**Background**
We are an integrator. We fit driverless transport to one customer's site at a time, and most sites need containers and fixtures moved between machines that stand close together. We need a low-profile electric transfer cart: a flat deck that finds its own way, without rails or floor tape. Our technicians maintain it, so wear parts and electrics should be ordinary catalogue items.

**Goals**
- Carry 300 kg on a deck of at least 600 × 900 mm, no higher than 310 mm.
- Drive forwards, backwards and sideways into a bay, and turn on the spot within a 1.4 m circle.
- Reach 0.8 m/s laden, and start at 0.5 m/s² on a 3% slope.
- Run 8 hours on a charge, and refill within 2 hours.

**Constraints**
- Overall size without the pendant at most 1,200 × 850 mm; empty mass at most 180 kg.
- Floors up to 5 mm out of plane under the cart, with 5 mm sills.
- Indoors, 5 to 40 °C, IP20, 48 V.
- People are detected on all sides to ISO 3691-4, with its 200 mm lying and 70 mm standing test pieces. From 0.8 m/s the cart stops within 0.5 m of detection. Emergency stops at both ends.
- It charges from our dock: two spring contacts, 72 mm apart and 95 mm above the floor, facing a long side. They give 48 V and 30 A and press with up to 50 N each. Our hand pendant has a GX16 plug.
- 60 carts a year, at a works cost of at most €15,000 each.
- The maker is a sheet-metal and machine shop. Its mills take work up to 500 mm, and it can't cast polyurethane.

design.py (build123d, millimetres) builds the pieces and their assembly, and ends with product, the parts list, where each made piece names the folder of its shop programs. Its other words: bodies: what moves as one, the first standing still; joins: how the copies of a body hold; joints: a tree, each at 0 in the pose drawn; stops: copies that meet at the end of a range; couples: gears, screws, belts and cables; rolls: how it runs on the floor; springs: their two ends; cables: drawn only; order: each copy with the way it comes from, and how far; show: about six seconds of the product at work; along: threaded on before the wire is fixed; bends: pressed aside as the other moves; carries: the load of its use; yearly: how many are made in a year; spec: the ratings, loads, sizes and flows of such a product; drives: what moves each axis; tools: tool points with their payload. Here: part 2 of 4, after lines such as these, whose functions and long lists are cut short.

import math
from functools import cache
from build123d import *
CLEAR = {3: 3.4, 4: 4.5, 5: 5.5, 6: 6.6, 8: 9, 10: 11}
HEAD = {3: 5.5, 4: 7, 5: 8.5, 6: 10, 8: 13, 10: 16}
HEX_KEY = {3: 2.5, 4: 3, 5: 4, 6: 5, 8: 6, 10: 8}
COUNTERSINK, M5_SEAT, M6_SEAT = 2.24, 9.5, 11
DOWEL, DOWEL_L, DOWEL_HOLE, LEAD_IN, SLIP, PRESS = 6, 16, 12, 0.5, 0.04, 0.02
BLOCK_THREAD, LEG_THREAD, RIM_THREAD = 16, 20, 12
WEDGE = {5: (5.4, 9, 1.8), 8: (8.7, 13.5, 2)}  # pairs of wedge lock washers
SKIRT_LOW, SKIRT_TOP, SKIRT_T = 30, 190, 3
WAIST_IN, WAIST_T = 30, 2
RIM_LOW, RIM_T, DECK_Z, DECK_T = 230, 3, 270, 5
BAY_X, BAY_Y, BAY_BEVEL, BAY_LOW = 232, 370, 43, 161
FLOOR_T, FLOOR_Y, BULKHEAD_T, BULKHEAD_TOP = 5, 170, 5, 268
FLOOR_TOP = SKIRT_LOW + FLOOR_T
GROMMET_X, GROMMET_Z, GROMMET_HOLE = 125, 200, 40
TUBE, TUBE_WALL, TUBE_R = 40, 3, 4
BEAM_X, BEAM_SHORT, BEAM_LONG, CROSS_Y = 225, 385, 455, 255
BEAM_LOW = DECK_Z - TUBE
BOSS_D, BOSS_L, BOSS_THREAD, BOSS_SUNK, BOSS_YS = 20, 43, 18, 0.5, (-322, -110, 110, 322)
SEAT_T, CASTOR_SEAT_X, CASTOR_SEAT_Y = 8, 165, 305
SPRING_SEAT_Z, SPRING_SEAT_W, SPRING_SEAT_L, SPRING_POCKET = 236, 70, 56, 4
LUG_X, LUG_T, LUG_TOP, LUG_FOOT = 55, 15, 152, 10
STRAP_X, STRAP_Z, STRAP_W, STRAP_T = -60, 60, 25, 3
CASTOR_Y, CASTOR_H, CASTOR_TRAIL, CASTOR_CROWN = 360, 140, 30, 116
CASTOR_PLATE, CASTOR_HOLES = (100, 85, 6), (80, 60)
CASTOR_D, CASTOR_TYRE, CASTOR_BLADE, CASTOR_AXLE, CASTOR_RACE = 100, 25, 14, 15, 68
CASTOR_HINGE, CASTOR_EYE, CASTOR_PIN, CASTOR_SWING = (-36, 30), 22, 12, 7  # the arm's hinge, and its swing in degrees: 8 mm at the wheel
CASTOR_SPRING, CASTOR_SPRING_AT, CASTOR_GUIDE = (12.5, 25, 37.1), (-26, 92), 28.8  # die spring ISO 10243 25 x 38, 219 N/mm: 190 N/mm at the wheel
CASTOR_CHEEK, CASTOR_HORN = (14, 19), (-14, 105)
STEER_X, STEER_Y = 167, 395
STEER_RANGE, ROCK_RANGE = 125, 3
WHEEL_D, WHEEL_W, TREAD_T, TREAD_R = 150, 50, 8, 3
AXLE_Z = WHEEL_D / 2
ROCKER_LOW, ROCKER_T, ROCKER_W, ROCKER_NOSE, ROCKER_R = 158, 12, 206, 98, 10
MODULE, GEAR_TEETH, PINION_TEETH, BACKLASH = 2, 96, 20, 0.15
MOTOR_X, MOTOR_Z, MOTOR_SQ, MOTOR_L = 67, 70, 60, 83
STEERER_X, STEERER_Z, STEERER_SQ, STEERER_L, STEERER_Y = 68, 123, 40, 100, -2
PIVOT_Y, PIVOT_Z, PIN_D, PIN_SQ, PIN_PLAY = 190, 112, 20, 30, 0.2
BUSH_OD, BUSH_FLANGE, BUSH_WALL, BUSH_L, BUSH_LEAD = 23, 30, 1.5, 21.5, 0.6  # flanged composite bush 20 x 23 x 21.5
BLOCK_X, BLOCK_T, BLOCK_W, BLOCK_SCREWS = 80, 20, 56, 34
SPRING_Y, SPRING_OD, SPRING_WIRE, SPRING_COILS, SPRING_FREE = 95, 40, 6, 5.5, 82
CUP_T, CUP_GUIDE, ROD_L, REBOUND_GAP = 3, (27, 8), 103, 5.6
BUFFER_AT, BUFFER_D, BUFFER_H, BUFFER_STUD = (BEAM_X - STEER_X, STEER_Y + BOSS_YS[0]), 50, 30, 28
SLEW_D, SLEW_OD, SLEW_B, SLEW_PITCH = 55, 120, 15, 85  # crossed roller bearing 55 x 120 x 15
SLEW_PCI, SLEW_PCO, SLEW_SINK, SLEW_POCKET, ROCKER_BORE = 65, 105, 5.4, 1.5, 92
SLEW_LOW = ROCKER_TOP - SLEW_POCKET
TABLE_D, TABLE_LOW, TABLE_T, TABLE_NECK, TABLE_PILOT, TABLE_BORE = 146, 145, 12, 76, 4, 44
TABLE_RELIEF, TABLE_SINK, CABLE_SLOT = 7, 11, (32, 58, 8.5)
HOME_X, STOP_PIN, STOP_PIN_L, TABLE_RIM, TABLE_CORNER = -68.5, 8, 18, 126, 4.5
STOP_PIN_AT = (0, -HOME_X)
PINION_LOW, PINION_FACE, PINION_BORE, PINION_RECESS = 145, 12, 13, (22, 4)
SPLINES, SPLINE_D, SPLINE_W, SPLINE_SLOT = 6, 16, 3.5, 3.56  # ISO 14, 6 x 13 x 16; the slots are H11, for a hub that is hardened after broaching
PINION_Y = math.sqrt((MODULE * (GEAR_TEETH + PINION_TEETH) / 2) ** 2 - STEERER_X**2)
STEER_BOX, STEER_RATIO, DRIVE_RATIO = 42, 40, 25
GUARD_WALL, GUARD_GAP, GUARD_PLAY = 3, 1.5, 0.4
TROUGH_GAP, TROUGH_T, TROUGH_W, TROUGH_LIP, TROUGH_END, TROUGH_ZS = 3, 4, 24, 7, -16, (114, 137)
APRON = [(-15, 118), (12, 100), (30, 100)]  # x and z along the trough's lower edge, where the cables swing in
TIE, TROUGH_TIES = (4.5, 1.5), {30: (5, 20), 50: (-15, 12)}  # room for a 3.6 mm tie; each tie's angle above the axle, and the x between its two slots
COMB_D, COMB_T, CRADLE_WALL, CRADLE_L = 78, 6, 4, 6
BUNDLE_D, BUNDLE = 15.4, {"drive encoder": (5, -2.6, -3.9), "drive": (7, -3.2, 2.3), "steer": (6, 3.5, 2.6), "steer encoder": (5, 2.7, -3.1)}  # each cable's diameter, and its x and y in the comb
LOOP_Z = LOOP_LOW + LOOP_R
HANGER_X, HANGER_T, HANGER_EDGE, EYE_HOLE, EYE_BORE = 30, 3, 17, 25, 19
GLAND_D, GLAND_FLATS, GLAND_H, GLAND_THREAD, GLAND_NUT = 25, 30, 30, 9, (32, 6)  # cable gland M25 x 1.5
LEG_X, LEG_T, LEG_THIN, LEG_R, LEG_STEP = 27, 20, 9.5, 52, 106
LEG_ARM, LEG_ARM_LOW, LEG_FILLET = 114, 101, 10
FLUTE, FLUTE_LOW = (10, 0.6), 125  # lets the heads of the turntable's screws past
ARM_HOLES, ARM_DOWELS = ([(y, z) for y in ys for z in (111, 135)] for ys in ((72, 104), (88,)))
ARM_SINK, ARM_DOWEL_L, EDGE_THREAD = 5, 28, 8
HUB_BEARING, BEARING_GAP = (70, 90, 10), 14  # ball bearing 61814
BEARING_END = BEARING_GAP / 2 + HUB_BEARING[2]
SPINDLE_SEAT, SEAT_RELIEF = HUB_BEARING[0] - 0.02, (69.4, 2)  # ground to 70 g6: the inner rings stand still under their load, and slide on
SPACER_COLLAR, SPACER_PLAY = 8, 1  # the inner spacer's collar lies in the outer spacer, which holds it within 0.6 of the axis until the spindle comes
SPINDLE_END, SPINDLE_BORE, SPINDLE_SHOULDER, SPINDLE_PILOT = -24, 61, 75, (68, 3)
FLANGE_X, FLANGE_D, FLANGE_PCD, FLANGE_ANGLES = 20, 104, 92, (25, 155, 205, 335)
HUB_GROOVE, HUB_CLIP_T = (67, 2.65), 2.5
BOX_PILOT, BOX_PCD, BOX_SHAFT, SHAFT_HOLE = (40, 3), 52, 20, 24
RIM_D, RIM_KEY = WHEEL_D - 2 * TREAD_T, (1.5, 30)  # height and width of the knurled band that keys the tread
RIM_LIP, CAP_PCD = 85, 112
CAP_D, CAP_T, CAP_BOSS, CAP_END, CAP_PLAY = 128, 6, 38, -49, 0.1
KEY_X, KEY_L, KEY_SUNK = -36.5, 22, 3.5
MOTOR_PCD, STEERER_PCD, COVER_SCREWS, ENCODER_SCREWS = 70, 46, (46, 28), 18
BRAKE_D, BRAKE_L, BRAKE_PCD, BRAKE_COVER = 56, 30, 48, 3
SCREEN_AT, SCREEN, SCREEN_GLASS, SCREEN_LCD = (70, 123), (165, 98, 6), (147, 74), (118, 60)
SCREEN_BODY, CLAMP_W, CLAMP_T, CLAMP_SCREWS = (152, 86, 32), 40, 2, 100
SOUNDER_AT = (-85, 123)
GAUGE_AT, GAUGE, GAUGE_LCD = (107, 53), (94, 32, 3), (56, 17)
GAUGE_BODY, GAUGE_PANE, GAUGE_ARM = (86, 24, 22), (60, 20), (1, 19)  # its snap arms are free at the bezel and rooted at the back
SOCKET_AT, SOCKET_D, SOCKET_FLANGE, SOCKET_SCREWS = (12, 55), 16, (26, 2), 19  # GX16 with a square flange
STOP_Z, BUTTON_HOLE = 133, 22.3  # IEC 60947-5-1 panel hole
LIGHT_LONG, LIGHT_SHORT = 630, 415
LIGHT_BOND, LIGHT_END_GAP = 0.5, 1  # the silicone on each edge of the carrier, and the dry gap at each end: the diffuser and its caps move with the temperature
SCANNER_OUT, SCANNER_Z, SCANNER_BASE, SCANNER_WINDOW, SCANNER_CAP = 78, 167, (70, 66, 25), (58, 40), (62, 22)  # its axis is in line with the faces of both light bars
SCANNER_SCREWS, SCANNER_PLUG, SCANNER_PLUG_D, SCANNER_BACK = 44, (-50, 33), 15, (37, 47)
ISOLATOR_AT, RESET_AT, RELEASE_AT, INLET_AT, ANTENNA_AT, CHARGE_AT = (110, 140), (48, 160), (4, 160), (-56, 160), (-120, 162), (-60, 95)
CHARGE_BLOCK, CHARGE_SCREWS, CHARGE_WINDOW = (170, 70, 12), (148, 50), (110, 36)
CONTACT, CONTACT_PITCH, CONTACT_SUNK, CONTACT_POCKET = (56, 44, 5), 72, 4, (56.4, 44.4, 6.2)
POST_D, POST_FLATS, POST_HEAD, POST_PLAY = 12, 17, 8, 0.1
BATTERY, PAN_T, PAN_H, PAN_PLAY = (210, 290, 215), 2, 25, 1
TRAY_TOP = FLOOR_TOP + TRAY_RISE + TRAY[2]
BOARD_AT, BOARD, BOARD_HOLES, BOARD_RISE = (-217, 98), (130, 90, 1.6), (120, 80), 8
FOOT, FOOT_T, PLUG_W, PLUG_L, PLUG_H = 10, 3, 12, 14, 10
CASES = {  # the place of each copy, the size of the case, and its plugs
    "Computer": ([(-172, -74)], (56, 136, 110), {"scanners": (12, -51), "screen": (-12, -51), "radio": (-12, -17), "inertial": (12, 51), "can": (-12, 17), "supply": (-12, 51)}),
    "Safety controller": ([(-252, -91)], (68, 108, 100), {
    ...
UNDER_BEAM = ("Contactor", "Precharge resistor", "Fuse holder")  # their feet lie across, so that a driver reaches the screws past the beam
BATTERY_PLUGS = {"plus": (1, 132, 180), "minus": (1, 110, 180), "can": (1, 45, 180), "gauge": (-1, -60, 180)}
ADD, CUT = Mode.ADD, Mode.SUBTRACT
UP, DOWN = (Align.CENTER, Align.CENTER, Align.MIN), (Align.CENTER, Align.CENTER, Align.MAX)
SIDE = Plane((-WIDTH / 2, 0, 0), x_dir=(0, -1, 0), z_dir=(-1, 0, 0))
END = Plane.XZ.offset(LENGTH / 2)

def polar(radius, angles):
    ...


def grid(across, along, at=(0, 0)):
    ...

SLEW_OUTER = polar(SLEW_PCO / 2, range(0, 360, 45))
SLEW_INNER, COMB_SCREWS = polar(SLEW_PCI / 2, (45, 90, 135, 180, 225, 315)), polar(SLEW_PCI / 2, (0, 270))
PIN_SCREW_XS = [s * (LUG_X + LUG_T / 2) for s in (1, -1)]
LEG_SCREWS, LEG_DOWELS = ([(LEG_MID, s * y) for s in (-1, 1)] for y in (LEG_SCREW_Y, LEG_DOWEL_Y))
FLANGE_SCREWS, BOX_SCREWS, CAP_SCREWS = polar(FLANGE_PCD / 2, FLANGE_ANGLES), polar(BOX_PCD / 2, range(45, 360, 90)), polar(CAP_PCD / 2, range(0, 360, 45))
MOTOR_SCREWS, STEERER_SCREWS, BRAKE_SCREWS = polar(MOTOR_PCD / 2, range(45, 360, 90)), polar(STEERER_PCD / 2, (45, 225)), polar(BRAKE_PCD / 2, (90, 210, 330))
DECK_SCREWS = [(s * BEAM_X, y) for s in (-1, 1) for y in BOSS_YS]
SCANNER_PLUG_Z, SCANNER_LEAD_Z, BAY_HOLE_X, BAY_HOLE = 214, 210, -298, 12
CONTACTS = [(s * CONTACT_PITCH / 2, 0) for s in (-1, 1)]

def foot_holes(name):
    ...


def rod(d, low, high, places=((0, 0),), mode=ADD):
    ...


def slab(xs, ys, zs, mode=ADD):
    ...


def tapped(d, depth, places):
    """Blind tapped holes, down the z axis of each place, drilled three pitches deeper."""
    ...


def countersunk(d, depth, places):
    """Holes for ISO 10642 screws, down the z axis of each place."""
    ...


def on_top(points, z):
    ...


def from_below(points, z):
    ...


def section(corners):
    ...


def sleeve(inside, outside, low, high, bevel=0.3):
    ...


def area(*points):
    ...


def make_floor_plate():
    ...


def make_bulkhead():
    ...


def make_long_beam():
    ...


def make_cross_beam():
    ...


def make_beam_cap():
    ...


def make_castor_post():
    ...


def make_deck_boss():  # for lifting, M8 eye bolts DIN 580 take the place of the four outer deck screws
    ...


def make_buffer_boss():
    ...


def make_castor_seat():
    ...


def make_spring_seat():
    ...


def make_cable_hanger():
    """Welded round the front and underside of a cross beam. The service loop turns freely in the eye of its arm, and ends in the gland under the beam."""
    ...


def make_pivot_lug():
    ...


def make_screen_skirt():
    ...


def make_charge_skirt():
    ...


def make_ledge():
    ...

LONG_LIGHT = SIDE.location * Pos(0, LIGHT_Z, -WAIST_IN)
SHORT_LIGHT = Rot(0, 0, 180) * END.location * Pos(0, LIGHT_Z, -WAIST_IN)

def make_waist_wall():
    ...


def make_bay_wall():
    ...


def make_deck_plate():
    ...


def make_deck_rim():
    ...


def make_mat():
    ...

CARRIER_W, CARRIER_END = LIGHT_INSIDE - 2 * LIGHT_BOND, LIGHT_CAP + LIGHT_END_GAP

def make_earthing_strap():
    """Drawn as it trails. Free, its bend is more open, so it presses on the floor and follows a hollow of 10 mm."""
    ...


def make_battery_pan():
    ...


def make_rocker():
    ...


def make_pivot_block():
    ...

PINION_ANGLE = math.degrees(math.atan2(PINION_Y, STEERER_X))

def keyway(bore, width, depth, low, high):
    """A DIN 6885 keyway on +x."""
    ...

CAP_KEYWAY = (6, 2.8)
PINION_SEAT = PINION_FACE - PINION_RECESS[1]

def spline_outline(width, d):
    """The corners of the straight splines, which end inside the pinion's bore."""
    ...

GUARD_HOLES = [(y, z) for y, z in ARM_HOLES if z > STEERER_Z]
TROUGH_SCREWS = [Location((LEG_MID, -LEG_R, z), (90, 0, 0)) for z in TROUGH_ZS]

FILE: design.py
def make_pinion_guard():
    """Covers the pinion and both nips of the gears; it is screwed to the steering gearbox's outer side."""
    inside, gear_tip, centre = MODULE * (PINION_TEETH + 2) + 2 * GUARD_GAP, MODULE * (GEAR_TEETH + 2), [(STEERER_X, PINION_Y)]
    side, lid, top = STEERER_X + STEER_BOX / 2, STEERER_Z + STEER_BOX / 2, PINION_LOW + PINION_FACE
    (first, level), (last, _) = GUARD_HOLES
    with BuildPart() as guard:
        rod(inside + 2 * GUARD_WALL, lid - GUARD_WALL, top, centre)
        slab((side, side + GUARD_WALL), (first - 7, last + 7), (level - 7, lid))
        rod(inside, lid, top, centre, CUT)
        rod(gear_tip + 2 * GUARD_GAP, lid, top, mode=CUT)
        slab((0, side), (0, PINION_Y + STEER_BOX / 2 + GUARD_PLAY), (0, lid + GUARD_PLAY), CUT)
        slab((0, LEG_X + LEG_T + GUARD_PLAY), (0, 2 * PINION_Y), (0, TABLE_LOW + GUARD_PLAY), CUT)
        slab((side + GUARD_WALL, 2 * side), (0, 2 * PINION_Y), (0, lid - GUARD_WALL), CUT)
        with Locations(Plane.YZ):
            rod(CLEAR[5], side, side + GUARD_WALL, GUARD_HOLES, CUT)
    return guard.part


def trough_band(x, inside, outside, low, end):
    """A part of a ring about the axle, on the plane at x: in front of y = end, and above z = low."""
    with BuildSketch(Plane.YZ.offset(x)) as band:
        with Locations((0, AXLE_Z)):
            Circle(outside)
            if inside:
                Circle(inside, mode=CUT)
        with Locations((end, low)):
            Rectangle(WHEEL_D, WHEEL_D, align=(Align.MAX, Align.MIN), mode=Mode.INTERSECT)
    return band.sketch


def make_cable_trough():
    """A mudguard between the tyre and the motor cables: an apron where they swing in, then a channel up through the slot in the turntable. Its ties lie sunk in grooves, clear of the tyre."""
    inside, half, (low, high) = WHEEL_D / 2 + TROUGH_GAP, TROUGH_W / 2 + GUARD_WALL, TROUGH_ZS
    floor, (right, foot), (deep, wide) = inside + TROUGH_T, APRON[-1], TIE[::-1]
    shoulder = AXLE_Z + math.sqrt(floor**2 - LEG_R**2)
    with BuildPart() as trough:
        extrude(trough_band(-half, inside, floor, foot, -LEG_R), right + half)
        extrude(Plane.XZ * area(*APRON[:2], (APRON[0][0], foot)), WHEEL_D, both=True, mode=CUT)
        extrude(trough_band(-half, inside, floor, APRON[0][1], TROUGH_END), 2 * half)
        extrude(trough_band(-half, floor, floor + TROUGH_LIP, APRON[0][1], TROUGH_END), GUARD_WALL)
        extrude(trough_band(TROUGH_W / 2, floor, floor + TROUGH_LIP, shoulder + TROUGH_LIP, TROUGH_END), GUARD_WALL)
        extrude(trough_band(LEG_X, 0, inside + TROUGH_T / 2, low - 6, -LEG_R), right - LEG_X)
        slab((LEG_X, LEG_X + LEG_T - 2), (-LEG_R - GUARD_WALL, -LEG_R), (low - 6, high + 6))
        with Locations(*TROUGH_SCREWS):
            rod(CLEAR[4], 0, GUARD_WALL, mode=CUT)
        for angle, (left, far) in TROUGH_TIES.items():
            with Locations(Location((0, 0, AXLE_Z), (90 - angle, 0, 0))):
                slab((left, far), (-wide / 2, wide / 2), (inside - 1, inside + deep), CUT)
                for x, way in ((left, -1), (far, 1)):
                    slab((x, x + way * GUARD_WALL), (-wide / 2, wide / 2), (inside - 1, floor + 2 * TROUGH_LIP), CUT)
    return trough.part


def make_cable_comb():
    """Turns with the wheel. Its cradle reaches down into the bearing, and a tie in the groove draws the bundle of motor cables into it, on the steering axis."""
    radius, cradle, (wide, deep) = COMB_D / 2, BUNDLE_D / 2 + CRADLE_WALL, TIE
    with BuildPart() as comb:
        with BuildSketch():
            Circle(radius)
            add(area((-8, -radius), (radius, -radius), (radius, cradle), (0, cradle), (0, -cradle), (-8, -cradle - 8)), mode=Mode.INTERSECT)
        extrude(amount=COMB_T)
        groove, outside = 2 * (cradle - deep), 2 * cradle - 1
        wall = [(0, -CRADLE_L), (outside, -CRADLE_L), (outside, -wide), (groove, -wide), (groove, 0), (0, 0)]
        add(Rot(0, 0, -90) * revolve(section(wall), Axis.Z, 180, mode=Mode.PRIVATE))
        revolve(section([(0, -CRADLE_L), (BUNDLE_D + 2, -CRADLE_L), (BUNDLE_D, 1 - CRADLE_L), (BUNDLE_D, 1), (BUNDLE_D + 3, COMB_T), (0, COMB_T)]), Axis.Z, mode=CUT)
        rod(CLEAR[5], 0, COMB_T, COMB_SCREWS, CUT)
    return comb.part


TABLE_SEAT = SLEW_LOW - TABLE_LOW
TABLE_H = TABLE_SEAT + TABLE_PILOT
TURNTABLE = [(TABLE_BORE, 0, LEAD_IN), (TABLE_D, 0, LEAD_IN), (TABLE_D, TABLE_T, LEAD_IN), (TABLE_NECK, TABLE_T), (TABLE_NECK, TABLE_SEAT, LEAD_IN),
             (SLEW_D - SLIP / 2, TABLE_SEAT), (SLEW_D - SLIP / 2, TABLE_H, LEAD_IN), (TABLE_BORE, TABLE_H, 1)]


def table_outline():
    """The rim is cut back but for one land. Its ends meet the stop pin, and the home sensor sees it on one side of the range only."""
    half = 180 - STEER_RANGE - math.degrees(math.asin(STOP_PIN / 2 / STOP_PIN_AT[1]))
    with BuildSketch() as outline:
        Circle(TABLE_D / 2 + 1)
        add(area((0, 0), *polar(TABLE_D, (270 - half, 270, 270 + half))), mode=Mode.INTERSECT)
        Circle(TABLE_RIM / 2)
        fillet([outline.vertices().sort_by_distance(p)[0] for p in polar(TABLE_RIM / 2, (270 - half, 270 + half))], TABLE_CORNER)
    return outline.sketch


def make_turntable():
    wide, long, corner = CABLE_SLOT
    with BuildPart() as table:
        revolve(section(TURNTABLE), Axis.Z)
        extrude(table_outline(), TABLE_H, mode=Mode.INTERSECT)
        slab((-TABLE_D, LEG_X), (-TABLE_D, TABLE_D), (0, TABLE_RELIEF), CUT)  # the wheel slides off under it
        with BuildSketch():
            with Locations((0, (corner - long) / 2)):
                RectangleRounded(wide, long + corner, corner)
        extrude(amount=TABLE_H, mode=CUT)
        with Locations(*from_below(SLEW_INNER, 0)):
            CounterBoreHole(CLEAR[5] / 2, M5_SEAT / 2, TABLE_SINK, TABLE_H)
        countersunk(10, TABLE_T, on_top(LEG_SCREWS, TABLE_T))
        rod(DOWEL + SLIP / 2, 0, DOWEL_L / 2, LEG_DOWELS, CUT)
    return table.part


# Wheel: z runs along its axis from the middle of the tread, and x points down

def leg_outline():
    top, low = AXLE_Z - TABLE_LOW, AXLE_Z - LEG_ARM_LOW
    with BuildSketch() as outline:
        Circle(LEG_R)
        add(area((0, -LEG_R), (0, LEG_R), (low, LEG_R), (low, LEG_ARM), (top, LEG_ARM), (top, -LEG_R)))
        fillet(outline.vertices().sort_by_distance((low, LEG_R))[0], LEG_FILLET)
        fillet(outline.vertices().group_by(Axis.Y)[-1], 3)
    return outline.sketch


ARM_SCREWS, ARM_PINS = ([(AXLE_Z - z, y) for y, z in holes] for holes in (ARM_HOLES, ARM_DOWELS))
EDGE_SCREWS = [Location((AXLE_Z - z, -LEG_R, LEG_T / 2), (90, 0, 0)) for z in TROUGH_ZS]
FLUTE_YS = [y for x, y in SLEW_INNER if x + HEAD[5] / 2 > LEG_X]


def make_wheel_leg():
    """Its machined outer face and two dowels place the steering gearbox, and so hold the centre distance of the gears."""
    bore = SPINDLE_PILOT[0]
    with BuildPart() as leg:
        extrude(leg_outline(), LEG_T)
        slab((AXLE_Z - LEG_STEP, LEG_R), (-LEG_R, LEG_ARM), (LEG_THIN, LEG_T), CUT)
        revolve(section([(0, 0), (bore + 2 * LEAD_IN, 0), (bore, LEAD_IN), (bore, LEG_T), (0, LEG_T)]), Axis.Z, mode=CUT)
        rod(CLEAR[6], 0, LEG_T, FLANGE_SCREWS, CUT)
        rod(M6_SEAT, LEG_THIN, LEG_T, [p for p in FLANGE_SCREWS if p[0] < 0], CUT)
        with Locations(*from_below(ARM_SCREWS, 0)):
            CounterBoreHole(CLEAR[5] / 2, M5_SEAT / 2, ARM_SINK, LEG_T)
        rod(DOWEL - PRESS, 0, LEG_T, ARM_PINS, CUT)
        tapped(4, EDGE_THREAD, EDGE_SCREWS)
        with BuildSketch():
            with Locations(*[(AXLE_Z - TABLE_LOW, y) for y in FLUTE_YS]):
                SlotOverall(2 * (TABLE_LOW - FLUTE_LOW), FLUTE[0])
        extrude(amount=FLUTE[1], mode=CUT)
        face = Location((AXLE_Z - TABLE_LOW, 0, LEG_T / 2), (0, -90, 0))
        tapped(10, LEG_THREAD, [face * Pos(0, y) for _, y in LEG_SCREWS])
        with Locations(face):
            rod(DOWEL - PRESS, -DOWEL_HOLE, 0, [(0, y) for _, y in LEG_DOWELS], CUT)
    return leg.part


SPINDLE_TOP = LEG_X + SPINDLE_PILOT[1]


def spindle_section(stock=0):
    """Stock is what the lathe leaves on the bearing seat for grinding."""
    seat = SPINDLE_SEAT + 2 * stock
    return [(SHAFT_HOLE, SPINDLE_END), (seat, SPINDLE_END, 1 + stock), (seat, BEARING_END), (SPINDLE_SHOULDER, BEARING_END), (SPINDLE_SHOULDER, FLANGE_X),
            (FLANGE_D, FLANGE_X, LEAD_IN), (FLANGE_D, LEG_X, LEAD_IN), (SPINDLE_PILOT[0] - SLIP, LEG_X), (SPINDLE_PILOT[0] - SLIP, SPINDLE_TOP, LEAD_IN), (SPINDLE_BORE, SPINDLE_TOP, LEAD_IN),
            (SPINDLE_BORE, -BEARING_END), (BOX_PILOT[0] + SLIP, -BEARING_END, LEAD_IN), (BOX_PILOT[0] + SLIP, -BEARING_END - BOX_PILOT[1]), (SHAFT_HOLE, -BEARING_END - BOX_PILOT[1])]


RIM_SEAT = HUB_BEARING[1] - PRESS
RIM_FACE = [(RIM_D, -WHEEL_W / 2), (RIM_D, -RIM_KEY[1] / 2), (RIM_D + 2 * RIM_KEY[0], -RIM_KEY[1] / 2), (RIM_D + 2 * RIM_KEY[0], RIM_KEY[1] / 2), (RIM_D, RIM_KEY[1] / 2), (RIM_D, WHEEL_W / 2)]
WHEEL_RIM = [(RIM_SEAT, -WHEEL_W / 2, 1), *RIM_FACE, (FLANGE_D + 2, WHEEL_W / 2, LEAD_IN), (FLANGE_D + 2, FLANGE_X - 1),
             (RIM_LIP, FLANGE_X - 1), (RIM_LIP, BEARING_END), (RIM_SEAT, BEARING_END)]
CAP_FACE = -WHEEL_W / 2 - CAP_T
HUB_CAP = [(BOX_SHAFT + SLIP / 2, CAP_END), (CAP_BOSS, CAP_END, 1), (CAP_BOSS, CAP_FACE), (CAP_D, CAP_FACE, 1), (CAP_D, -WHEEL_W / 2, 0.3), (RIM_SEAT - 2 * SLIP, -WHEEL_W / 2),
           (RIM_SEAT - 2 * SLIP, -BEARING_END - CAP_PLAY, LEAD_IN), (RIM_LIP, -BEARING_END - CAP_PLAY), (RIM_LIP, -WHEEL_W / 2), (BOX_SHAFT + SLIP / 2, -WHEEL_W / 2, LEAD_IN)]
OUTER_SPACER = sleeve(RIM_LIP - 1, HUB_BEARING[1] - 0.2, 0, BEARING_GAP)
SPACER_BORE, SPACER_D, COLLAR_D, COLLAR_IN = HUB_BEARING[0] + 0.2, SPINDLE_SHOULDER + 1, OUTER_SPACER[0][0] - SPACER_PLAY, (BEARING_GAP - SPACER_COLLAR) / 2
INNER_SPACER = [(SPACER_BORE, 0, 0.8), (SPACER_D, 0, 0.3), (SPACER_D, COLLAR_IN), (COLLAR_D, COLLAR_IN, LEAD_IN),
                (COLLAR_D, BEARING_GAP - COLLAR_IN, LEAD_IN), (SPACER_D, BEARING_GAP - COLLAR_IN), (SPACER_D, BEARING_GAP, 0.3), (SPACER_BORE, BEARING_GAP, 0.8)]


def make_spindle():
    with BuildPart() as spindle:
        revolve(section(spindle_section()), Axis.Z)
        for (d, wide), near in ((HUB_GROOVE, -BEARING_END), (SEAT_RELIEF, BEARING_END)):
            revolve(section([(d, near), (HUB_BEARING[0], near), (HUB_BEARING[0], near - wide), (d, near - wide)]), Axis.Z, mode=CUT)
        rod(6, FLANGE_X, LEG_X, FLANGE_SCREWS, CUT)
        countersunk(5, -BEARING_END - SPINDLE_END, from_below(BOX_SCREWS, SPINDLE_END))
    return spindle.part


def make_wheel_rim():
    with BuildPart() as rim:
        revolve(section(WHEEL_RIM), Axis.Z)
        tapped(5, RIM_THREAD, from_below(CAP_SCREWS, -WHEEL_W / 2))
    return rim.part


TREAD_BORE = [(0, -WHEEL_W / 2), *RIM_FACE, (0, WHEEL_W / 2)]


def make_tread():
    with BuildPart() as tread:
        rod(WHEEL_D, -WHEEL_W / 2, WHEEL_W / 2)
        fillet(tread.edges().filter_by(GeomType.CIRCLE), TREAD_R)
        revolve(section(TREAD_BORE), Axis.Z, mode=CUT)
    return tread.part


def make_hub_cap():
    with BuildPart() as cap:
        revolve(section(HUB_CAP), Axis.Z)
        rod(CLEAR[5], CAP_FACE, -WHEEL_W / 2, CAP_SCREWS, CUT)
        keyway(BOX_SHAFT, *CAP_KEYWAY, CAP_END, -WHEEL_W / 2)
    return cap.part


def make_inner_spacer():
    with BuildPart() as spacer:
        revolve(section(INNER_SPACER), Axis.Z)
    return spacer.part


def make_outer_spacer():
    with BuildPart() as spacer:
        revolve(section(OUTER_SPACER), Axis.Z)
    return spacer.part


# Bought drive parts

AXLE = Location((0, 0, AXLE_Z), (0, 90, 0))
MOTOR = Location((MOTOR_X, 0, MOTOR_Z), (-90, 0, 0))
STEERER = Location((STEERER_X, STEERER_Y, STEERER_Z), (-90, 0, 0))
PIVOT = Location((0, PIVOT_Y, PIVOT_Z), (0, 90, 0))
PINION = Location((STEERER_X, PINION_Y, PINION_LOW))
MOTOR_FACE, BRAKE_FACE = MOTOR * Pos(0, 0, -MOTOR_SQ / 2), MOTOR * Pos(0, 0, MOTOR_SQ / 2)
FLIP = Rot(180, 0, 0)
DRIVE_BOX_HOLES = {5: [*(AXLE * p for p in from_below(BOX_SCREWS, -BEARING_END)), *(MOTOR_FACE * p for p in from_below(MOTOR_SCREWS, 0))], 3: [BRAKE_FACE * p for p in on_top(BRAKE_SCREWS, 0)]}
GUARD_SCREWS = [Plane.YZ.location * p for p in on_top(GUARD_HOLES, STEERER_X + STEER_BOX / 2)]
STEER_BOX_HOLES = {5: [*(AXLE * p for p in from_below(ARM_SCREWS, LEG_X + LEG_T)), *GUARD_SCREWS], 4: [STEERER * p for p in from_below(STEERER_SCREWS, 0)]}
COVER_HOLES = from_below(grid(*COVER_SCREWS), 3 - MOTOR_L)
ENCODER_HOLES = from_below(grid(ENCODER_SCREWS, ENCODER_SCREWS)[::3], -STEERER_L)
UNIT_TAP = 2.2  # depth of a bought unit's threads, in diameters


def servo_case(size, length, pilot, shaft, screws, screw):
    """A servo motor's case and stator, to its frame size: the flange on z = 0, the shaft toward +z."""
    with BuildPart() as case:
        with BuildSketch():
            RectangleRounded(size, size, 3)
        extrude(amount=-length)
        with BuildSketch(Plane.XY.offset(-7)):
            with GridLocations(size, size, 2, 2):
                RectangleRounded(2 * HEAD[screw] + 4, 2 * HEAD[screw] + 4, 4)
        extrude(amount=-length, mode=CUT)
        rod(pilot, 0, 2.5)
        rod(CLEAR[screw], -7, 0, screws, CUT)
        rod(shaft + 0.1, -length, 3, mode=CUT)
        rod(size / 2 + 1, 20 - length, -14, mode=CUT)
    return case.part


def servo_rotor(size, length, shaft, out):
    with BuildPart() as rotor:
        rod(shaft, 1 - length, out)
        rod(size / 2, 20.1 - length, -14.1)
        slab((0, 0.65 * shaft), (-shaft / 6, shaft / 6), (5, out - 1))
    return rotor.part


def input_hub(shaft, out, d, length):
    """The hub of a gearbox's input shaft, bored and keyed for the motor."""
    rod(d, 4, length)
    rod(shaft, 4, out + 1, mode=CUT)
    slab((0, 0.65 * shaft + 0.2), (-shaft / 6, shaft / 6), (4, out), CUT)


def make_drive_motor():
    with BuildPart() as motor:
        add(servo_case(MOTOR_SQ, MOTOR_L - 3, 50, 14, MOTOR_SCREWS, 5))
        slab((-MOTOR_SQ / 2 - 12, -MOTOR_SQ / 2), (-18, 6), (-78, -54))
        slab((MOTOR_SQ / 2, MOTOR_SQ / 2 + 12), (-5, 5), (-40, -24))
        tapped(3, UNIT_TAP * 3, COVER_HOLES)
    return motor.part


def make_drive_encoder():
    with BuildPart() as encoder:
        with BuildSketch(Plane.XY.offset(3 - MOTOR_L)):
            RectangleRounded(34, 46, 3)
        extrude(amount=-3)
        rod(8, -MOTOR_L, 1 - MOTOR_L, mode=CUT)
    return encoder.part


def make_drive_box():
    with BuildPart() as box:
        with BuildSketch(Plane(MOTOR)):
            RectangleRounded(MOTOR_SQ, MOTOR_SQ, 3)
        extrude(amount=MOTOR_SQ / 2, both=True)
        with Locations(AXLE):
            rod(SPINDLE_BORE - 1, -BEARING_END, MOTOR_X - 23)
            rod(BOX_PILOT[0], 0.2 - BEARING_END - BOX_PILOT[1], -BEARING_END)
            rod(BOX_SHAFT + 0.1, SPINDLE_END, MOTOR_X, mode=CUT)
            rod(44.4, -0.1, 30.1, mode=CUT)
            rod(36.4, MOTOR_X - 19.1, MOTOR_X - 12, mode=CUT)
        with Locations(MOTOR_FACE):
            rod(50 + SLIP, 0, 3.9, mode=CUT)
            rod(24.1, 0, 44.1, mode=CUT)
            rod(8.1, 0, MOTOR_SQ, mode=CUT)
            rod(12.1, 44, 50.1, mode=CUT)
            rod(20.1, 49.9, 55.1, mode=CUT)
        for d, places in DRIVE_BOX_HOLES.items():
            tapped(d, UNIT_TAP * d, places)
    return box.part


def make_drive_input():
    with BuildPart() as shaft:
        input_hub(14, 25, 24, 44)
        rod(8, 44, MOTOR_SQ + 16)
        rod(20, 50, 55)
        slab((0, 5), (-1, 1), (MOTOR_SQ + 4, MOTOR_SQ + 13))
    return shaft.part


def make_drive_output():
    with BuildPart() as shaft:
        rod(BOX_SHAFT, CAP_END, MOTOR_X - 19)
        chamfer(shaft.edges().sort_by(Axis.Z)[0], LEAD_IN)
        rod(44, 0, 30)
        rod(36, MOTOR_X - 19, MOTOR_X - 12.3)
        with BuildSketch(Plane.YZ.offset(BOX_SHAFT / 2 - KEY_SUNK)):
            with Locations((0, KEY_X)):
                SlotOverall(KEY_L, CAP_KEYWAY[0], rotation=90)
        extrude(amount=KEY_SUNK, mode=CUT)
    return shaft.part

def make_brake_body():
    with BuildPart() as brake:
        revolve(section([(15, 0), (BRAKE_D, 0), (BRAKE_D, BRAKE_L, 0.6), (0, BRAKE_L), (0, BRAKE_L - BRAKE_COVER), (15, BRAKE_L - BRAKE_COVER), (15, 8.1), (41, 8.1), (41, 2.9), (15, 2.9)]), Axis.Z)
        rod(3.2, 0, BRAKE_L, BRAKE_SCREWS, CUT)
        slab((BRAKE_D / 2 - 2, BRAKE_D / 2 + 2), (-4, 4), (16, 24))
    return brake.part


def make_brake_disc():
    with BuildPart() as disc:
        revolve(section([(8, 3), (40, 3), (40, 8), (14, 8), (14, 13), (8, 13)]), Axis.Z)
        keyway(8, 2, 1.1, 3, 13)
    return disc.part


def make_steering_motor():
    with BuildPart() as motor:
        add(servo_case(STEERER_SQ, STEERER_L - 12, 30, 8, STEERER_SCREWS, 4))
        slab((-STEERER_SQ / 2 - 10, -STEERER_SQ / 2), (-8, 6), (-80, -58))
    return motor.part


def make_steering_encoder():
    with BuildPart() as encoder:
        with BuildSketch(Plane.XY.offset(12 - STEERER_L)):
            Rectangle(STEERER_SQ, STEERER_SQ)
            with GridLocations(STEERER_SQ, STEERER_SQ, 2, 2):
                RectangleRounded(18, 18, 4, mode=CUT)
        extrude(amount=-12)
        tapped(3, UNIT_TAP * 3, ENCODER_HOLES)
    return encoder.part


def make_steering_box():
    length = PINION_Y - STEERER_Y + STEER_BOX / 2
    with BuildPart() as box:
        with BuildSketch(Plane(STEERER)):
            RectangleRounded(STEER_BOX, STEER_BOX, 2)
        extrude(amount=length)
        with Locations(STEERER):
            rod(30 + SLIP, 0, 3.9, mode=CUT)
            rod(16.1, 0, length - STEER_BOX / 2, mode=CUT)
            rod(34.4, 29.9, 62.1, mode=CUT)
        with Locations(PINION):
            rod(17.1, -34.1, 0, mode=CUT)
            rod(20.4, -8.1, -3.9, mode=CUT)
        with Locations(AXLE):
            rod(DOWEL + SLIP / 2, LEG_X, LEG_X + ARM_DOWEL_L + 1, ARM_PINS, CUT)
        for d, places in STEER_BOX_HOLES.items():
            tapped(d, UNIT_TAP * d, places)
    return box.part


def make_steering_input():
    with BuildPart() as shaft:
        input_hub(8, 20, 16, PINION_Y - STEERER_Y - 9.5)
        rod(34, 30, 62)
    return shaft.part


def make_steering_output():
    with BuildPart() as shaft:
        revolve(section([(0, -34), (17, -34), (17, -8), (20, -8), (20, -4), (17, -4), (17, 0), (PINION_BORE, 0), (PINION_BORE, PINION_SEAT - 0.2, 0.3), (0, PINION_SEAT - 0.2)]), Axis.Z)
        with BuildSketch():
            add(area(*spline_outline(SPLINE_W - SLIP / 2, SPLINE_D)))
            Circle(SPLINE_D / 2 - 0.05, mode=Mode.INTERSECT)
        extrude(amount=PINION_SEAT - 0.5)
        tapped(5, 12, [Pos(0, 0, PINION_SEAT - 0.2)])
    return shaft.part


def make_wheel_key():  # DIN 6885 A
    with BuildPart() as key:
        with BuildSketch(Plane.YZ):
            SlotOverall(KEY_L, CAP_KEYWAY[0], rotation=90)
        extrude(amount=CAP_KEYWAY[0])
    return key.part


def make_slew_outer():
    gap, ridge, mid = SLEW_PITCH + 0.5, 4.2, SLEW_B / 2
    with BuildPart() as ring:
        revolve(section([(gap, 0), (SLEW_OD, 0, 0.7), (SLEW_OD, SLEW_B, 0.7), (gap, SLEW_B), (gap, mid + ridge), (gap + 2 * ridge - 0.4, mid), (gap, mid - ridge)]), Axis.Z)
        with Locations(*on_top(SLEW_OUTER, SLEW_B)):
            CounterBoreHole(CLEAR[5] / 2, M5_SEAT / 2, SLEW_SINK)
    return ring.part


def make_slew_inner():
    gap, ridge, mid = SLEW_PITCH - 0.5, 4.2, SLEW_B / 2
    with BuildPart() as ring:
        revolve(section([(SLEW_D, 0, 0.7), (gap, 0), (gap, mid - ridge), (SLEW_PITCH, mid - ridge), (SLEW_PITCH + 2 * ridge, mid), (SLEW_PITCH, mid + ridge), (gap, mid + ridge), (gap, SLEW_B), (SLEW_D, SLEW_B, 0.7)]), Axis.Z)
        rod(5, 0, SLEW_B, SLEW_INNER + COMB_SCREWS, CUT)
    return ring.part


def bearing_ring(size, outer):
    """One ring of a sealed ball bearing; the balls and seals are drawn with the outer ring."""
    bore, outside, width = size
    split = bore + 0.3 * (outside - bore)
    land, track = outside - 0.3 * (outside - bore), split + 0.1
    corners = [(land, 0), (outside, 0, 0.3), (outside, width, 0.3), (land, width), (land, width - 0.4), (track, width - 0.4), (track, 0.4), (land, 0.4)] if outer else sleeve(bore, split, 0, width)
    with BuildPart() as ring:
        revolve(section(corners), Axis.Z)
    return ring.part


def circlip(groove, thickness, width, lug):  # DIN 471
    with BuildPart() as clip:
        with BuildSketch():
            Circle(groove / 2 + width)
            with Locations((0, -groove / 2 - lug / 2 + 0.5)):
                RectangleRounded(3 * lug, lug, lug / 3)
            Circle(groove / 2, mode=CUT)
            Rectangle(0.9 * lug, groove, align=(Align.CENTER, Align.MAX), mode=CUT)
        extrude(amount=thickness)
    return clip.part


def make_pivot_bush():
    with BuildPart() as bush:
        rod(BUSH_OD, BUSH_WALL - BUSH_L, BUSH_WALL)
        chamfer(bush.edges().filter_by(GeomType.CIRCLE).sort_by(Axis.Z)[0], BUSH_LEAD, BUSH_LEAD * math.tan(math.radians(20)), reference=bush.faces().filter_by(GeomType.CYLINDER)[0])
        rod(BUSH_FLANGE, 0, BUSH_WALL)
        rod(PIN_D, -BUSH_L, BUSH_L, mode=CUT)
        fillet(bush.edges().filter_by(GeomType.CIRCLE).group_by(Axis.Z)[-1].sort_by(SortBy.RADIUS)[0], 0.9 * BUSH_WALL)
        with Locations((0, -BUSH_FLANGE / 2, 0)):
            Box(0.1 + 0.008 * BUSH_OD, BUSH_FLANGE, 3 * BUSH_L, mode=CUT)  # the joint, fitted on the unloaded side
    return bush.part


def make_buffer():
    with BuildPart() as buffer:
        revolve(section([(0, 0), (BUFFER_D, 0, 3), (BUFFER_D, BUFFER_H), (10, BUFFER_H), (10, BUFFER_H + BUFFER_STUD, 0.6), (0, BUFFER_H + BUFFER_STUD)]), Axis.Z)
    return buffer.part


def make_castor_plate():
    low = CASTOR_H - CASTOR_PLATE[2]
    with BuildPart() as plate:
        with BuildSketch(Plane.XY.offset(low)):
            RectangleRounded(*CASTOR_PLATE[:2], 8)
        extrude(amount=CASTOR_PLATE[2])
        revolve(section([(0, low - 22), (30, low - 22), (30, low - 18.1), (20, low - 18.1), (20, low - 8), (CASTOR_RACE, low - 8, 2), (CASTOR_RACE, low), (0, low)]), Axis.Z)
        rod(CLEAR[8], low, CASTOR_H, grid(*CASTOR_HOLES), CUT)
    return plate.part


CASTOR_SPRING_PLACE = Location((0, *CASTOR_SPRING_AT), (90, 0, 0))


def make_castor_fork():
    (y, z), (inner, outer), (horn, tip) = CASTOR_HINGE, CASTOR_CHEEK, CASTOR_HORN
    wall, rear, top = CASTOR_SPRING_AT[0] - CASTOR_SPRING[2], y + CASTOR_EYE / 2, CASTOR_CROWN + 5
    front, low = wall - 6, CASTOR_SPRING_AT[1] - 16
    with BuildPart() as fork:
        with BuildSketch(Plane.YZ):
            add(area((rear, z), (rear, top), (front, top), (front, low), (y - 9, z - 6)))
            with Locations(CASTOR_HINGE):
                Circle(CASTOR_EYE / 2)
        extrude(amount=outer, both=True)
        slab((-inner, inner), (front, 0), (0, low), CUT)
        slab((-inner, inner), (wall, 0), (0, tip + 5), CUT)
        rod(CASTOR_RACE, CASTOR_CROWN, CASTOR_CROWN + 10)
        rod(20.1, CASTOR_CROWN, CASTOR_CROWN + 10, mode=CUT)
        slab((-CASTOR_BLADE / 2, CASTOR_BLADE / 2), (horn, horn + 8), (tip - 6, CASTOR_CROWN))  # the arm's rebound stop
        rod(32, CASTOR_CROWN - 5, CASTOR_CROWN, mode=CUT)
        slab((-CASTOR_BLADE / 2, CASTOR_BLADE / 2), (rear - 1, horn + 1), (tip + 2, CASTOR_CROWN - 5))
        with Locations(CASTOR_SPRING_PLACE):
            rod(CASTOR_SPRING[0] - 0.5, CASTOR_SPRING[2] - CASTOR_GUIDE, CASTOR_SPRING[2])  # guides the spring, and is the bump stop
        with Locations(Plane.YZ):
            rod(CASTOR_PIN, -outer, outer, [CASTOR_HINGE])
    return fork.part


def make_castor_arm():
    (y, z), (horn, tip), face = CASTOR_HINGE, CASTOR_HORN, CASTOR_SPRING_AT[0]
    axle, wide, hub = (CASTOR_TRAIL, CASTOR_D / 2), CASTOR_BLADE / 2 + CASTOR_TYRE + 1, CASTOR_CHEEK[0] - 0.1
    with BuildPart() as arm:
        with BuildSketch(Plane.YZ):
            add(area((y + 2, z - 10), (axle[0] + 4, axle[1] - 16), (axle[0] + 9, axle[1] + 13), (horn, tip - 10), (horn, tip), (face, tip), (face, z)))
            with Locations(axle):
                Circle(17)
        extrude(amount=CASTOR_BLADE / 2, both=True)
        with Locations(CASTOR_SPRING_PLACE):
            rod(CASTOR_SPRING[1], -3, 0)
        with Locations(Plane.YZ):
            rod(CASTOR_EYE, -hub, hub, [CASTOR_HINGE])
            rod(CASTOR_PIN + 0.1, -hub, hub, [CASTOR_HINGE], CUT)
            rod(CASTOR_AXLE, -wide, wide, [axle])
            rod(22, -CASTOR_BLADE / 2 - 0.9, CASTOR_BLADE / 2 + 0.9, [axle])
            for s in (-1, 1):
                rod(22, *sorted((s * (wide - 2.9), s * wide)), [axle])
    return arm.part


def make_castor_wheel():
    bore, wide = CASTOR_AXLE + 0.1, CASTOR_TYRE
    with BuildPart() as wheel:
        revolve(section([(bore, 0), (CASTOR_D, 0, 2), (CASTOR_D, wide, 2), (76, wide), (72, wide - 3), (bore, wide - 3)]), Axis.Z)
    return wheel.part


# Bought fittings

def make_scanner_base():
    """Its back stands in the quarter turn that it doesn't scan. Its angled M12 plug stays over the scan plane, and its capped service port under it."""
    (wide, deep, high), (near, far), lead = SCANNER_BASE, SCANNER_BACK, SCANNER_PLUG_Z - SCANNER_Z
    with BuildPart() as base:
        with BuildSketch():
            with Locations((0, far)):
                RectangleRounded(wide, far + deep / 2, 4, align=(Align.CENTER, Align.MAX))
        extrude(amount=high)
        with BuildSketch(Plane.XY.offset(high)):
            with Locations((0, far)):
                RectangleRounded(wide, far, 4, align=(Align.CENTER, Align.MAX))
            add(area((0, near - wide / 2), (wide, near + wide / 2), (-wide, near + wide / 2)), mode=Mode.INTERSECT)
            Circle(SCANNER_CAP[0] / 2, mode=CUT)
        extrude(amount=SCANNER_WINDOW[1] + SCANNER_CAP[1] - 6)
        rod(5, high, high + 1, [(s * (wide / 2 - 6), 6 - deep / 2) for s in (-1, 1)])  # the lid's screws
        slab((SCANNER_PLUG[0], 2 - wide / 2), (SCANNER_PLUG[1] - 12, SCANNER_PLUG[1] - 2), (10, high))
        rod(20, 10, high, [SCANNER_PLUG])
        slab((SCANNER_PLUG[0], 7 - wide / 2), (SCANNER_PLUG[1] - 2, SCANNER_PLUG[1] + 7), (lead - 5, lead + 5))
        rod(SCANNER_PLUG_D, lead - 9, lead + 9, [SCANNER_PLUG])
        tapped(4, UNIT_TAP * 4, from_below(grid(SCANNER_SCREWS, SCANNER_SCREWS), 0))
    return base.part


def make_scanner_window():
    low, (d, high) = SCANNER_BASE[2], SCANNER_WINDOW
    with BuildPart() as window:
        revolve(section([(0, low), (d, low), (d - 3, low + high), (0, low + high)]), Axis.Z)
    return window.part


def make_scanner_cap():
    low = SCANNER_BASE[2] + SCANNER_WINDOW[1]
    with BuildPart() as cap:
        rod(SCANNER_CAP[0], low, low + SCANNER_CAP[1])
        fillet(cap.edges().sort_by(Axis.Z)[-1], 3)
        chamfer(cap.edges().sort_by(Axis.Z)[0], 1.5)
        rod(SCANNER_CAP[0] - 10, low + SCANNER_CAP[1] - 0.5, low + SCANNER_CAP[1], mode=CUT)
    return cap.part


def pane(size, low, high, mode=ADD):
    slab((-size[0] / 2, size[0] / 2), (-size[1] / 2, size[1] / 2), (low, high), mode)


def make_screen_case():
    with BuildPart() as case:
        with BuildSketch():
            RectangleRounded(*SCREEN[:2], 5)
        extrude(amount=SCREEN[2])
        chamfer(case.edges().group_by(Axis.Z)[-1], 1.5)
        pane(SCREEN_GLASS, SCREEN[2] - 2, SCREEN[2], CUT)
        pane(SCREEN_BODY, -SCREEN_BODY[2], 0)
        rod(12, -SCREEN_BODY[2] - 6, 0, [(55, 32)])
        tapped(4, UNIT_TAP * 4, from_below([(s * CLAMP_SCREWS / 2, 0) for s in (-1, 1)], -SCREEN_BODY[2]))
    return case.part


def make_screen_glass():
    with BuildPart() as glass:
        pane(SCREEN_GLASS, SCREEN[2] - 2, SCREEN[2] - 0.5)
        pane(SCREEN_LCD, SCREEN[2] - 2, SCREEN[2], CUT)
    return glass.part


def display(size, top):
    with BuildPart() as lcd:
        pane(size, top - 1.5, top)
    return lcd.part


def make_gauge_case():
    tip, root = GAUGE_ARM
    with BuildPart() as case:
        with BuildSketch():
            RectangleRounded(*GAUGE[:2], 3)
        extrude(amount=GAUGE[2])
        pane(GAUGE_LCD, GAUGE[2] - 0.5, GAUGE[2], CUT)
        pane(GAUGE_PANE, GAUGE[2] - 2, GAUGE[2] - 0.5, CUT)
        pane(GAUGE_BODY, -GAUGE_BODY[2], 0)
        for s in (-1, 1):
            side = s * GAUGE_BODY[0] / 2
            slab((side - s * 4, side - s * 1.2), (-GAUGE_BODY[1], GAUGE_BODY[1]), (-root, 0), CUT)
            slab((side - s * 4, side), (-GAUGE_BODY[1], GAUGE_BODY[1]), (-tip, 0), CUT)
            with BuildSketch(Plane.XZ):
                add(area((side, -SKIRT_T), (side + s * 0.9, -SKIRT_T), (side, -SKIRT_T - 6)))
            extrude(amount=5, both=True)
    return case.part


def turned(corners):
    with BuildPart() as piece:
        revolve(section(corners), Axis.Z)
    return piece.part


PLUG = [(SOCKET_D, 3), (18.5, 3), (18.5, 13, 0.6), (0, 13), (0, 9), (SOCKET_D, 9)]
PLUG_BOOT = [(0, 13), (16, 13), (16, 30, 0.5), (14, 30), (9, 56), (0, 56)]
ANTENNA = [(0, -14), (SOCKET_D, -14), (SOCKET_D, 0), (46, 0), (44, 12, 3), (0, 12)]
BUTTON_BODY = [(0, -13), (22, -13), (22, 0), (29.5, 0), (29.5, 11, 1), (18.3, 11), (18.3, 4), (0, 4)]
BUTTON_KEY = [(0, 4), (18.2, 4), (18.2, 12, 1), (0, 12)]
INLET = [(0, -28), (19, -28), (19, -13), (22, -13), (22, 0), (29.5, 0), (29.5, 3), (26, 3), (26, 14, 1.5), (0, 14)]  # with its cap on
SOUNDER = [(0, -36), (19, -36), (19, -13), (22, -13), (22, 0), (29.5, 0), (29.5, 8, 1), (4, 8), (4, 6), (0, 6)]
HOME_SENSOR = [(0, 0), (8, 0, 0.3), (8, 34), (0, 34)]
LUG_WIRE = (26.5, 2.8)  # where the wire leaves a ring terminal


def grommet(hole, bore, wall, flange, lip):
    with BuildPart() as rubber:
        rod(flange, 0, lip)
        rod(flange, -wall - lip, -wall)
        fillet(rubber.edges().filter_by(GeomType.CIRCLE), 0.4 * lip)
        rod(hole, -wall, 0)
        rod(bore, -wall - lip, lip, mode=CUT)
        fillet(rubber.edges().filter_by(GeomType.CIRCLE).filter_by(lambda e: abs(e.radius - bore / 2) < 0.01), 0.2 * lip)
    return rubber.part


def make_loop_gland():  # its four-hole insert is drawn with one round bore, and in one with body and dome nut
    with BuildPart() as gland:
        revolve(section([(0, -GLAND_THREAD), (GLAND_D, -GLAND_THREAD, 0.7), (GLAND_D, 0), (GLAND_FLATS - 2, 0), (GLAND_FLATS - 2, GLAND_H, 4), (0, GLAND_H)]), Axis.Z)
        for low, high in ((0, 7), (8, 19)):
            with BuildSketch(Plane.XY.offset(low)):
                RegularPolygon(GLAND_FLATS / 2, 6, major_radius=False)
            extrude(amount=high - low)
        rod(BUNDLE_D, -GLAND_THREAD, GLAND_H, mode=CUT)
    return gland.part


def make_pendant_socket():
    side, high = SOCKET_FLANGE
    with BuildPart() as socket:
        with BuildSketch():
            RectangleRounded(side, side, 3)
        extrude(amount=high)
        rod(SOCKET_D, -14, 9)
        rod(CLEAR[3], 0, high, grid(SOCKET_SCREWS, SOCKET_SCREWS), CUT)
    return socket.part


def make_cable_lug():
    with BuildPart() as lug:
        rod(12, 0, 1)
        slab((-2.4, 2.4), (0, 14), (0, 1))
        rod(6.4, 0, 1, mode=CUT)
        with BuildSketch(Plane.XZ.offset(-13)):
            with Locations((0, LUG_WIRE[1])):
                Circle(3.35)
        extrude(amount=13 - LUG_WIRE[0])
    return lug.part


def make_stop_head():  # it latches when pushed and is twisted free; drawn released
    with BuildPart() as head:
        rod(40, 18, 35)
        fillet(head.edges().group_by(Axis.Z)[-1], 7)
        fillet(head.edges().group_by(Axis.Z)[0], 1.5)
        rod(18.2, 9, 18)
    return head.part


def make_isolator():
    with BuildPart() as switch:
        add(turned(BUTTON_BODY))
        rod(18.2, 4, 12)
        rod(30, 12, 15)
        with BuildSketch(Plane.XY.offset(15)):  # the knob makes a quarter turn; drawn in one with its bush
            SlotOverall(40, 10)
        extrude(amount=12)
    return switch.part


def contact_block(size):
    with BuildPart() as block:
        pane(size, -13 - size[2], -13)
        fillet(block.edges().filter_by(Axis.Z), 2)
        rod(27, -13, -9.5)
        rod(22, -13, -9.5, mode=CUT)
    return block.part


def make_battery():
    wide, long, high = BATTERY
    with BuildPart() as pack:
        Box(wide, long, high, align=UP)
        fillet(pack.edges().filter_by(Axis.Z), 5)
        fillet(pack.edges().group_by(Axis.Z)[0], 2)
        for y in (-90, 90):
            slab((-55, 55), (y - 6, y + 6), (high, high + 14))
            slab((-45, 45), (y - 6, y + 6), (high, high + 9), CUT)
        for side, y, z in BATTERY_PLUGS.values():
            with Locations(Location((side * wide / 2, y, z - FLOOR_TOP - PAN_T), (0, side * 90, 0))):
                rod(18, 0, PLUG_H)
    return pack.part


def cased(name):
    """A cased electric unit, with two screw feet and keyed plugs on top."""
    _, (wide, long, high), plugs = CASES[name]
    with BuildPart() as unit:
        Box(wide, long, high, align=UP)
        fillet(unit.edges().filter_by(Axis.Z), 2)
        pane((wide + 2 * FOOT, min(long - 6, 24)) if name in UNDER_BEAM else (min(wide - 6, 24), long + 2 * FOOT), 0, FOOT_T)
        rod(CLEAR[4], 0, FOOT_T, foot_holes(name), CUT)
        if high >= 75:
            with Locations((0, 0, high / 2)), GridLocations(wide, 10, 2, long // 10 - 2):
                Box(6, 5, high - 16, mode=CUT)  # cooling fins
        with Locations(*on_top(plugs.values(), high)):
            Box(PLUG_W, PLUG_L, PLUG_H, align=UP)
    return unit.part


# Fasteners

@cache
def screw(d, length, head="cap"):
    """ISO 4762 cap, ISO 7380 button or ISO 10642 countersunk screw."""
    sink, key = (COUNTERSINK - 1) * d / 2, HEX_KEY[d] * (1 if head == "cap" else 0.8)
    top = {"cap": d, "button": 0.55 * d, "flat": 0}[head]
    crown = {"cap": [(d, 0), (HEAD[d], 0), (HEAD[d], d, d / 10)], "flat": [(d, -sink), (COUNTERSINK * d, 0)],
             "button": [(d, 0), (1.9 * d, 0), (1.9 * d, 0.1 * d), (1.6 * d, 0.35 * d), (d, top)]}[head]
    with BuildPart() as bolt:
        revolve(section([(0, -length), (d, -length, d / 10), *crown, (0, top)]), Axis.Z)
        with BuildSketch(Plane.XY.offset(top)):
            RegularPolygon(key / 2, 6, major_radius=False)
        extrude(amount=-0.45 * d, mode=CUT)
    return bolt.part


@cache
def nut(d, flats, high, collar=0):
    with BuildPart() as hexagon:
        with BuildSketch():
            RegularPolygon(flats / 2, 6, major_radius=False)
        extrude(amount=high)
        if collar:
            rod(flats - 1, high, high + collar)
        rod(d, 0, high + collar, mode=CUT)
    return hexagon.part


def ring(inside, outside, high):
    return turned([(inside, 0), (outside, 0), (outside, high), (inside, high)])


def pin(d, length):
    return turned([(0, 0), (d, 0, LEAD_IN), (d, length, LEAD_IN), (0, length)])


def make_standoff():
    with BuildPart() as post:
        with BuildSketch():
            RegularPolygon(2.75, 6, major_radius=False)
        extrude(amount=BOARD_RISE)
        rod(3, -6, 0)
        rod(3, 2, BOARD_RISE, mode=CUT)
    return post.part


# Where the pieces stand

HALVES = [Location(), Rot(0, 0, 180)]
UNITS = [half * Pos(STEER_X, -STEER_Y) for half in HALVES]
CASTORS = [Pos(s * BEAM_X, s * CASTOR_Y) for s in (-1, 1)]
FAR_SIDE = HALVES[1] * SIDE.location
BULKHEAD = Plane.XZ.offset(FLOOR_Y - BULKHEAD_T).location
SCREEN_PLACE, SOUNDER_PLACE, GAUGE_PLACE, SOCKET_PLACE = (SIDE.location * Pos(*at) for at in (SCREEN_AT, SOUNDER_AT, GAUGE_AT, SOCKET_AT))
ISOLATOR_PLACE, RESET_PLACE, RELEASE_PLACE, INLET_PLACE, ANTENNA_PLACE, CHARGE_PLACE = (FAR_SIDE * Pos(*at) for at in (ISOLATOR_AT, RESET_AT, RELEASE_AT, INLET_AT, ANTENNA_AT, CHARGE_AT))
STOP_PLACE = END.location * Pos(0, STOP_Z)
INSIDE = Pos(0, 0, -SKIRT_T) * FLIP
PIVOT_SIDES = [Location((0, PIVOT_Y, PIVOT_Z), (0, 0, a)) * Plane.YZ.location for a in (0, 180)]
SPRING = Pos(0, SPRING_Y)
SMALL_WASHER, WASHER, LARGE_WASHER, SPRING_WASHER = (4.3, 9, 0.8), (5.3, 10, 1), (5.3, 20, 1.2), (6.1, 11.8, 1.6)
PIN_SCREWS = from_below([(x, PIVOT_Y) for x in PIN_SCREW_XS], PIVOT_Z - PIN_SQ / 2)
REBOUND_Z = SPRING_SEAT_Z + SEAT_T + REBOUND_GAP
PINION_PLACE = PINION * Rot(0, 0, PINION_ANGLE * (1 + GEAR_TEETH / PINION_TEETH) + 180 + 180 / PINION_TEETH)
STRAP_PLACE = BULKHEAD * Pos(0, 0, BULKHEAD_T) * Pos(STRAP_X, 0)
CONTACT_Z, M6_NUT = CHARGE_BLOCK[2] - CONTACT_SUNK, (6, 10, 5.2)
LUGS = [CHARGE_PLACE * Location((x, y, -POST_PLAY - POST_HEAD), (0, 180, 0)) for x, y in CONTACTS]
COMB_LOW = SLEW_LOW + SLEW_B
HANGER = Plane.YZ.offset(HANGER_X).location
GLAND = HANGER * Pos(-CROSS_Y, GROMMET_Z)


def copies(piece, places, inside=(Location(),)):
    """The piece at each inner place, within each outer one."""
    places, inside = ([p] if isinstance(p, Location) else p for p in (places, inside))
    return [outer * inner * piece for outer in places for inner in inside]


def within(place, inner):
    return [place * p for p in inner]


def up(z):
    return Pos(0, 0, z)


def on_tray(name):
    return copies(cased(name), on_top(CASES[name][0], TRAY_TOP))


LONG_LIGHTS, SHORT_LIGHTS = ([half * light for half in HALVES] for light in (LONG_LIGHT, SHORT_LIGHT))
LIGHTS = [(place, LIGHT_LONG) for place in LONG_LIGHTS] + [(place, LIGHT_SHORT) for place in SHORT_LIGHTS]
BEADS = [Pos(0, s * (CARRIER_W + LIGHT_BOND) / 2) for s in (-1, 1)]

if __name__ == "__main__":
    assembly = Compound(children=[
        up(SKIRT_LOW) * make_floor_plate(),  # Floor plate-1
        *copies(make_bulkhead(), HALVES, BULKHEAD),  # Bulkhead
        *copies(make_long_beam(), HALVES, Pos(-BEAM_X, 0, BEAM_LOW + TUBE / 2)),  # Long beam
        *copies(make_beam_cap(), HALVES, [Pos(-BEAM_X, y, BEAM_LOW + TUBE / 2) * Rot(90, 0, 0) for y in (-BEAM_SHORT, BEAM_LONG + TUBE_WALL)]),  # Beam cap
        *copies(make_cross_beam(), HALVES, Pos(0, -CROSS_Y, BEAM_LOW + TUBE / 2)),  # Cross beam
        *copies(make_castor_post(), CASTORS, up(CASTOR_H + SEAT_T)),  # Castor post
        *copies(make_castor_seat(), HALVES, up(CASTOR_H)),  # Castor seat
        *copies(make_spring_seat(), UNITS, SPRING * up(SPRING_SEAT_Z)),  # Spring seat
        *copies(make_cable_hanger(), HALVES, HANGER),  # Cable hanger
        *copies(make_pivot_lug(), UNITS, [PIVOT_SIDES[0] * up(x) for x in (LUG_X, -LUG_X - LUG_T)]),  # Pivot lug
        *copies(make_deck_boss(), HALVES, on_top([(-BEAM_X, y) for y in BOSS_YS[:-1]], DECK_Z - BOSS_SUNK)),  # Deck boss
        *copies(make_buffer_boss(), UNITS, Pos(*BUFFER_AT, DECK_Z - BOSS_SUNK)),  # Buffer boss
        make_screen_skirt(),  # Screen skirt-1
        HALVES[1] * make_charge_skirt(),  # Charge skirt-1
        *copies(make_ledge(), HALVES, up(SKIRT_TOP - SKIRT_T)),  # Ledge
        *copies(make_waist_wall(), HALVES),  # Waist wall
        *copies(make_bay_wall(), HALVES),  # Scanner bay wall
        up(FLOOR_TOP) * make_battery_pan(),  # Battery pan-1
        up(DECK_Z) * make_deck_plate(),  # Deck plate-1
        *copies(make_deck_rim(), HALVES, up(RIM_LOW)),  # Deck rim
        up(DECK_Z + DECK_T) * make_mat(),  # Mat-1
        *copies(screw(8, 20, "flat"), on_top(DECK_SCREWS, DECK_Z + DECK_T)),  # Deck screw
        *copies(grommet(GROMMET_HOLE, 32, BULKHEAD_T, 44, 3), HALVES, [BULKHEAD * Pos(s * GROMMET_X, GROMMET_Z, BULKHEAD_T) for s in (-1, 1)]),  # Grommet
        *copies(grommet(BAY_HOLE, 8, WAIST_T, 16, 2), HALVES, Plane.XZ.offset(BAY_Y).location * Pos(BAY_HOLE_X, SCANNER_LEAD_Z)),  # Lead grommet
        *copies(grommet(EYE_HOLE, EYE_BORE, HANGER_T, 30, 2), HALVES, HANGER * Pos(-STEER_Y, LOOP_Z, HANGER_T)),  # Loop grommet
        *copies(make_loop_gland(), HALVES, GLAND * FLIP),  # Loop gland
        *copies(nut(GLAND_D, *GLAND_NUT), HALVES, GLAND * up(HANGER_T)),  # Gland nut
        STRAP_PLACE * make_earthing_strap(),  # Earthing strap-1
        STRAP_PLACE * Pos(0, STRAP_Z, STRAP_T) * ring(*LARGE_WASHER),  # Strap washer-1
        STRAP_PLACE * Pos(0, STRAP_Z, STRAP_T + LARGE_WASHER[2]) * screw(5, 10, "button"),  # Strap screw-1

        *copies(make_castor_plate(), CASTORS),  # Castor plate
        *copies(make_castor_fork(), CASTORS),  # Castor fork
        *copies(make_castor_arm(), CASTORS),  # Castor arm
        *copies(ring(*CASTOR_SPRING), CASTORS, CASTOR_SPRING_PLACE),  # Castor spring
        *copies(make_castor_wheel(), CASTORS, [Location((s * (CASTOR_BLADE / 2 + 1), CASTOR_TRAIL, CASTOR_D / 2), (0, s * 90, 0)) for s in (-1, 1)]),  # Castor wheel
        *copies(ring(*WEDGE[8]), CASTORS, from_below(grid(*CASTOR_HOLES), CASTOR_H - CASTOR_PLATE[2])),  # Castor washer
        *copies(screw(8, 16), CASTORS, from_below(grid(*CASTOR_HOLES), CASTOR_H - CASTOR_PLATE[2] - WEDGE[8][2])),  # Castor screw

        *copies(make_rocker(), UNITS, up(ROCKER_LOW)),  # Rocker
        *copies(make_pivot_block(), UNITS, [side * up(BLOCK_X) for side in PIVOT_SIDES]),  # Pivot block
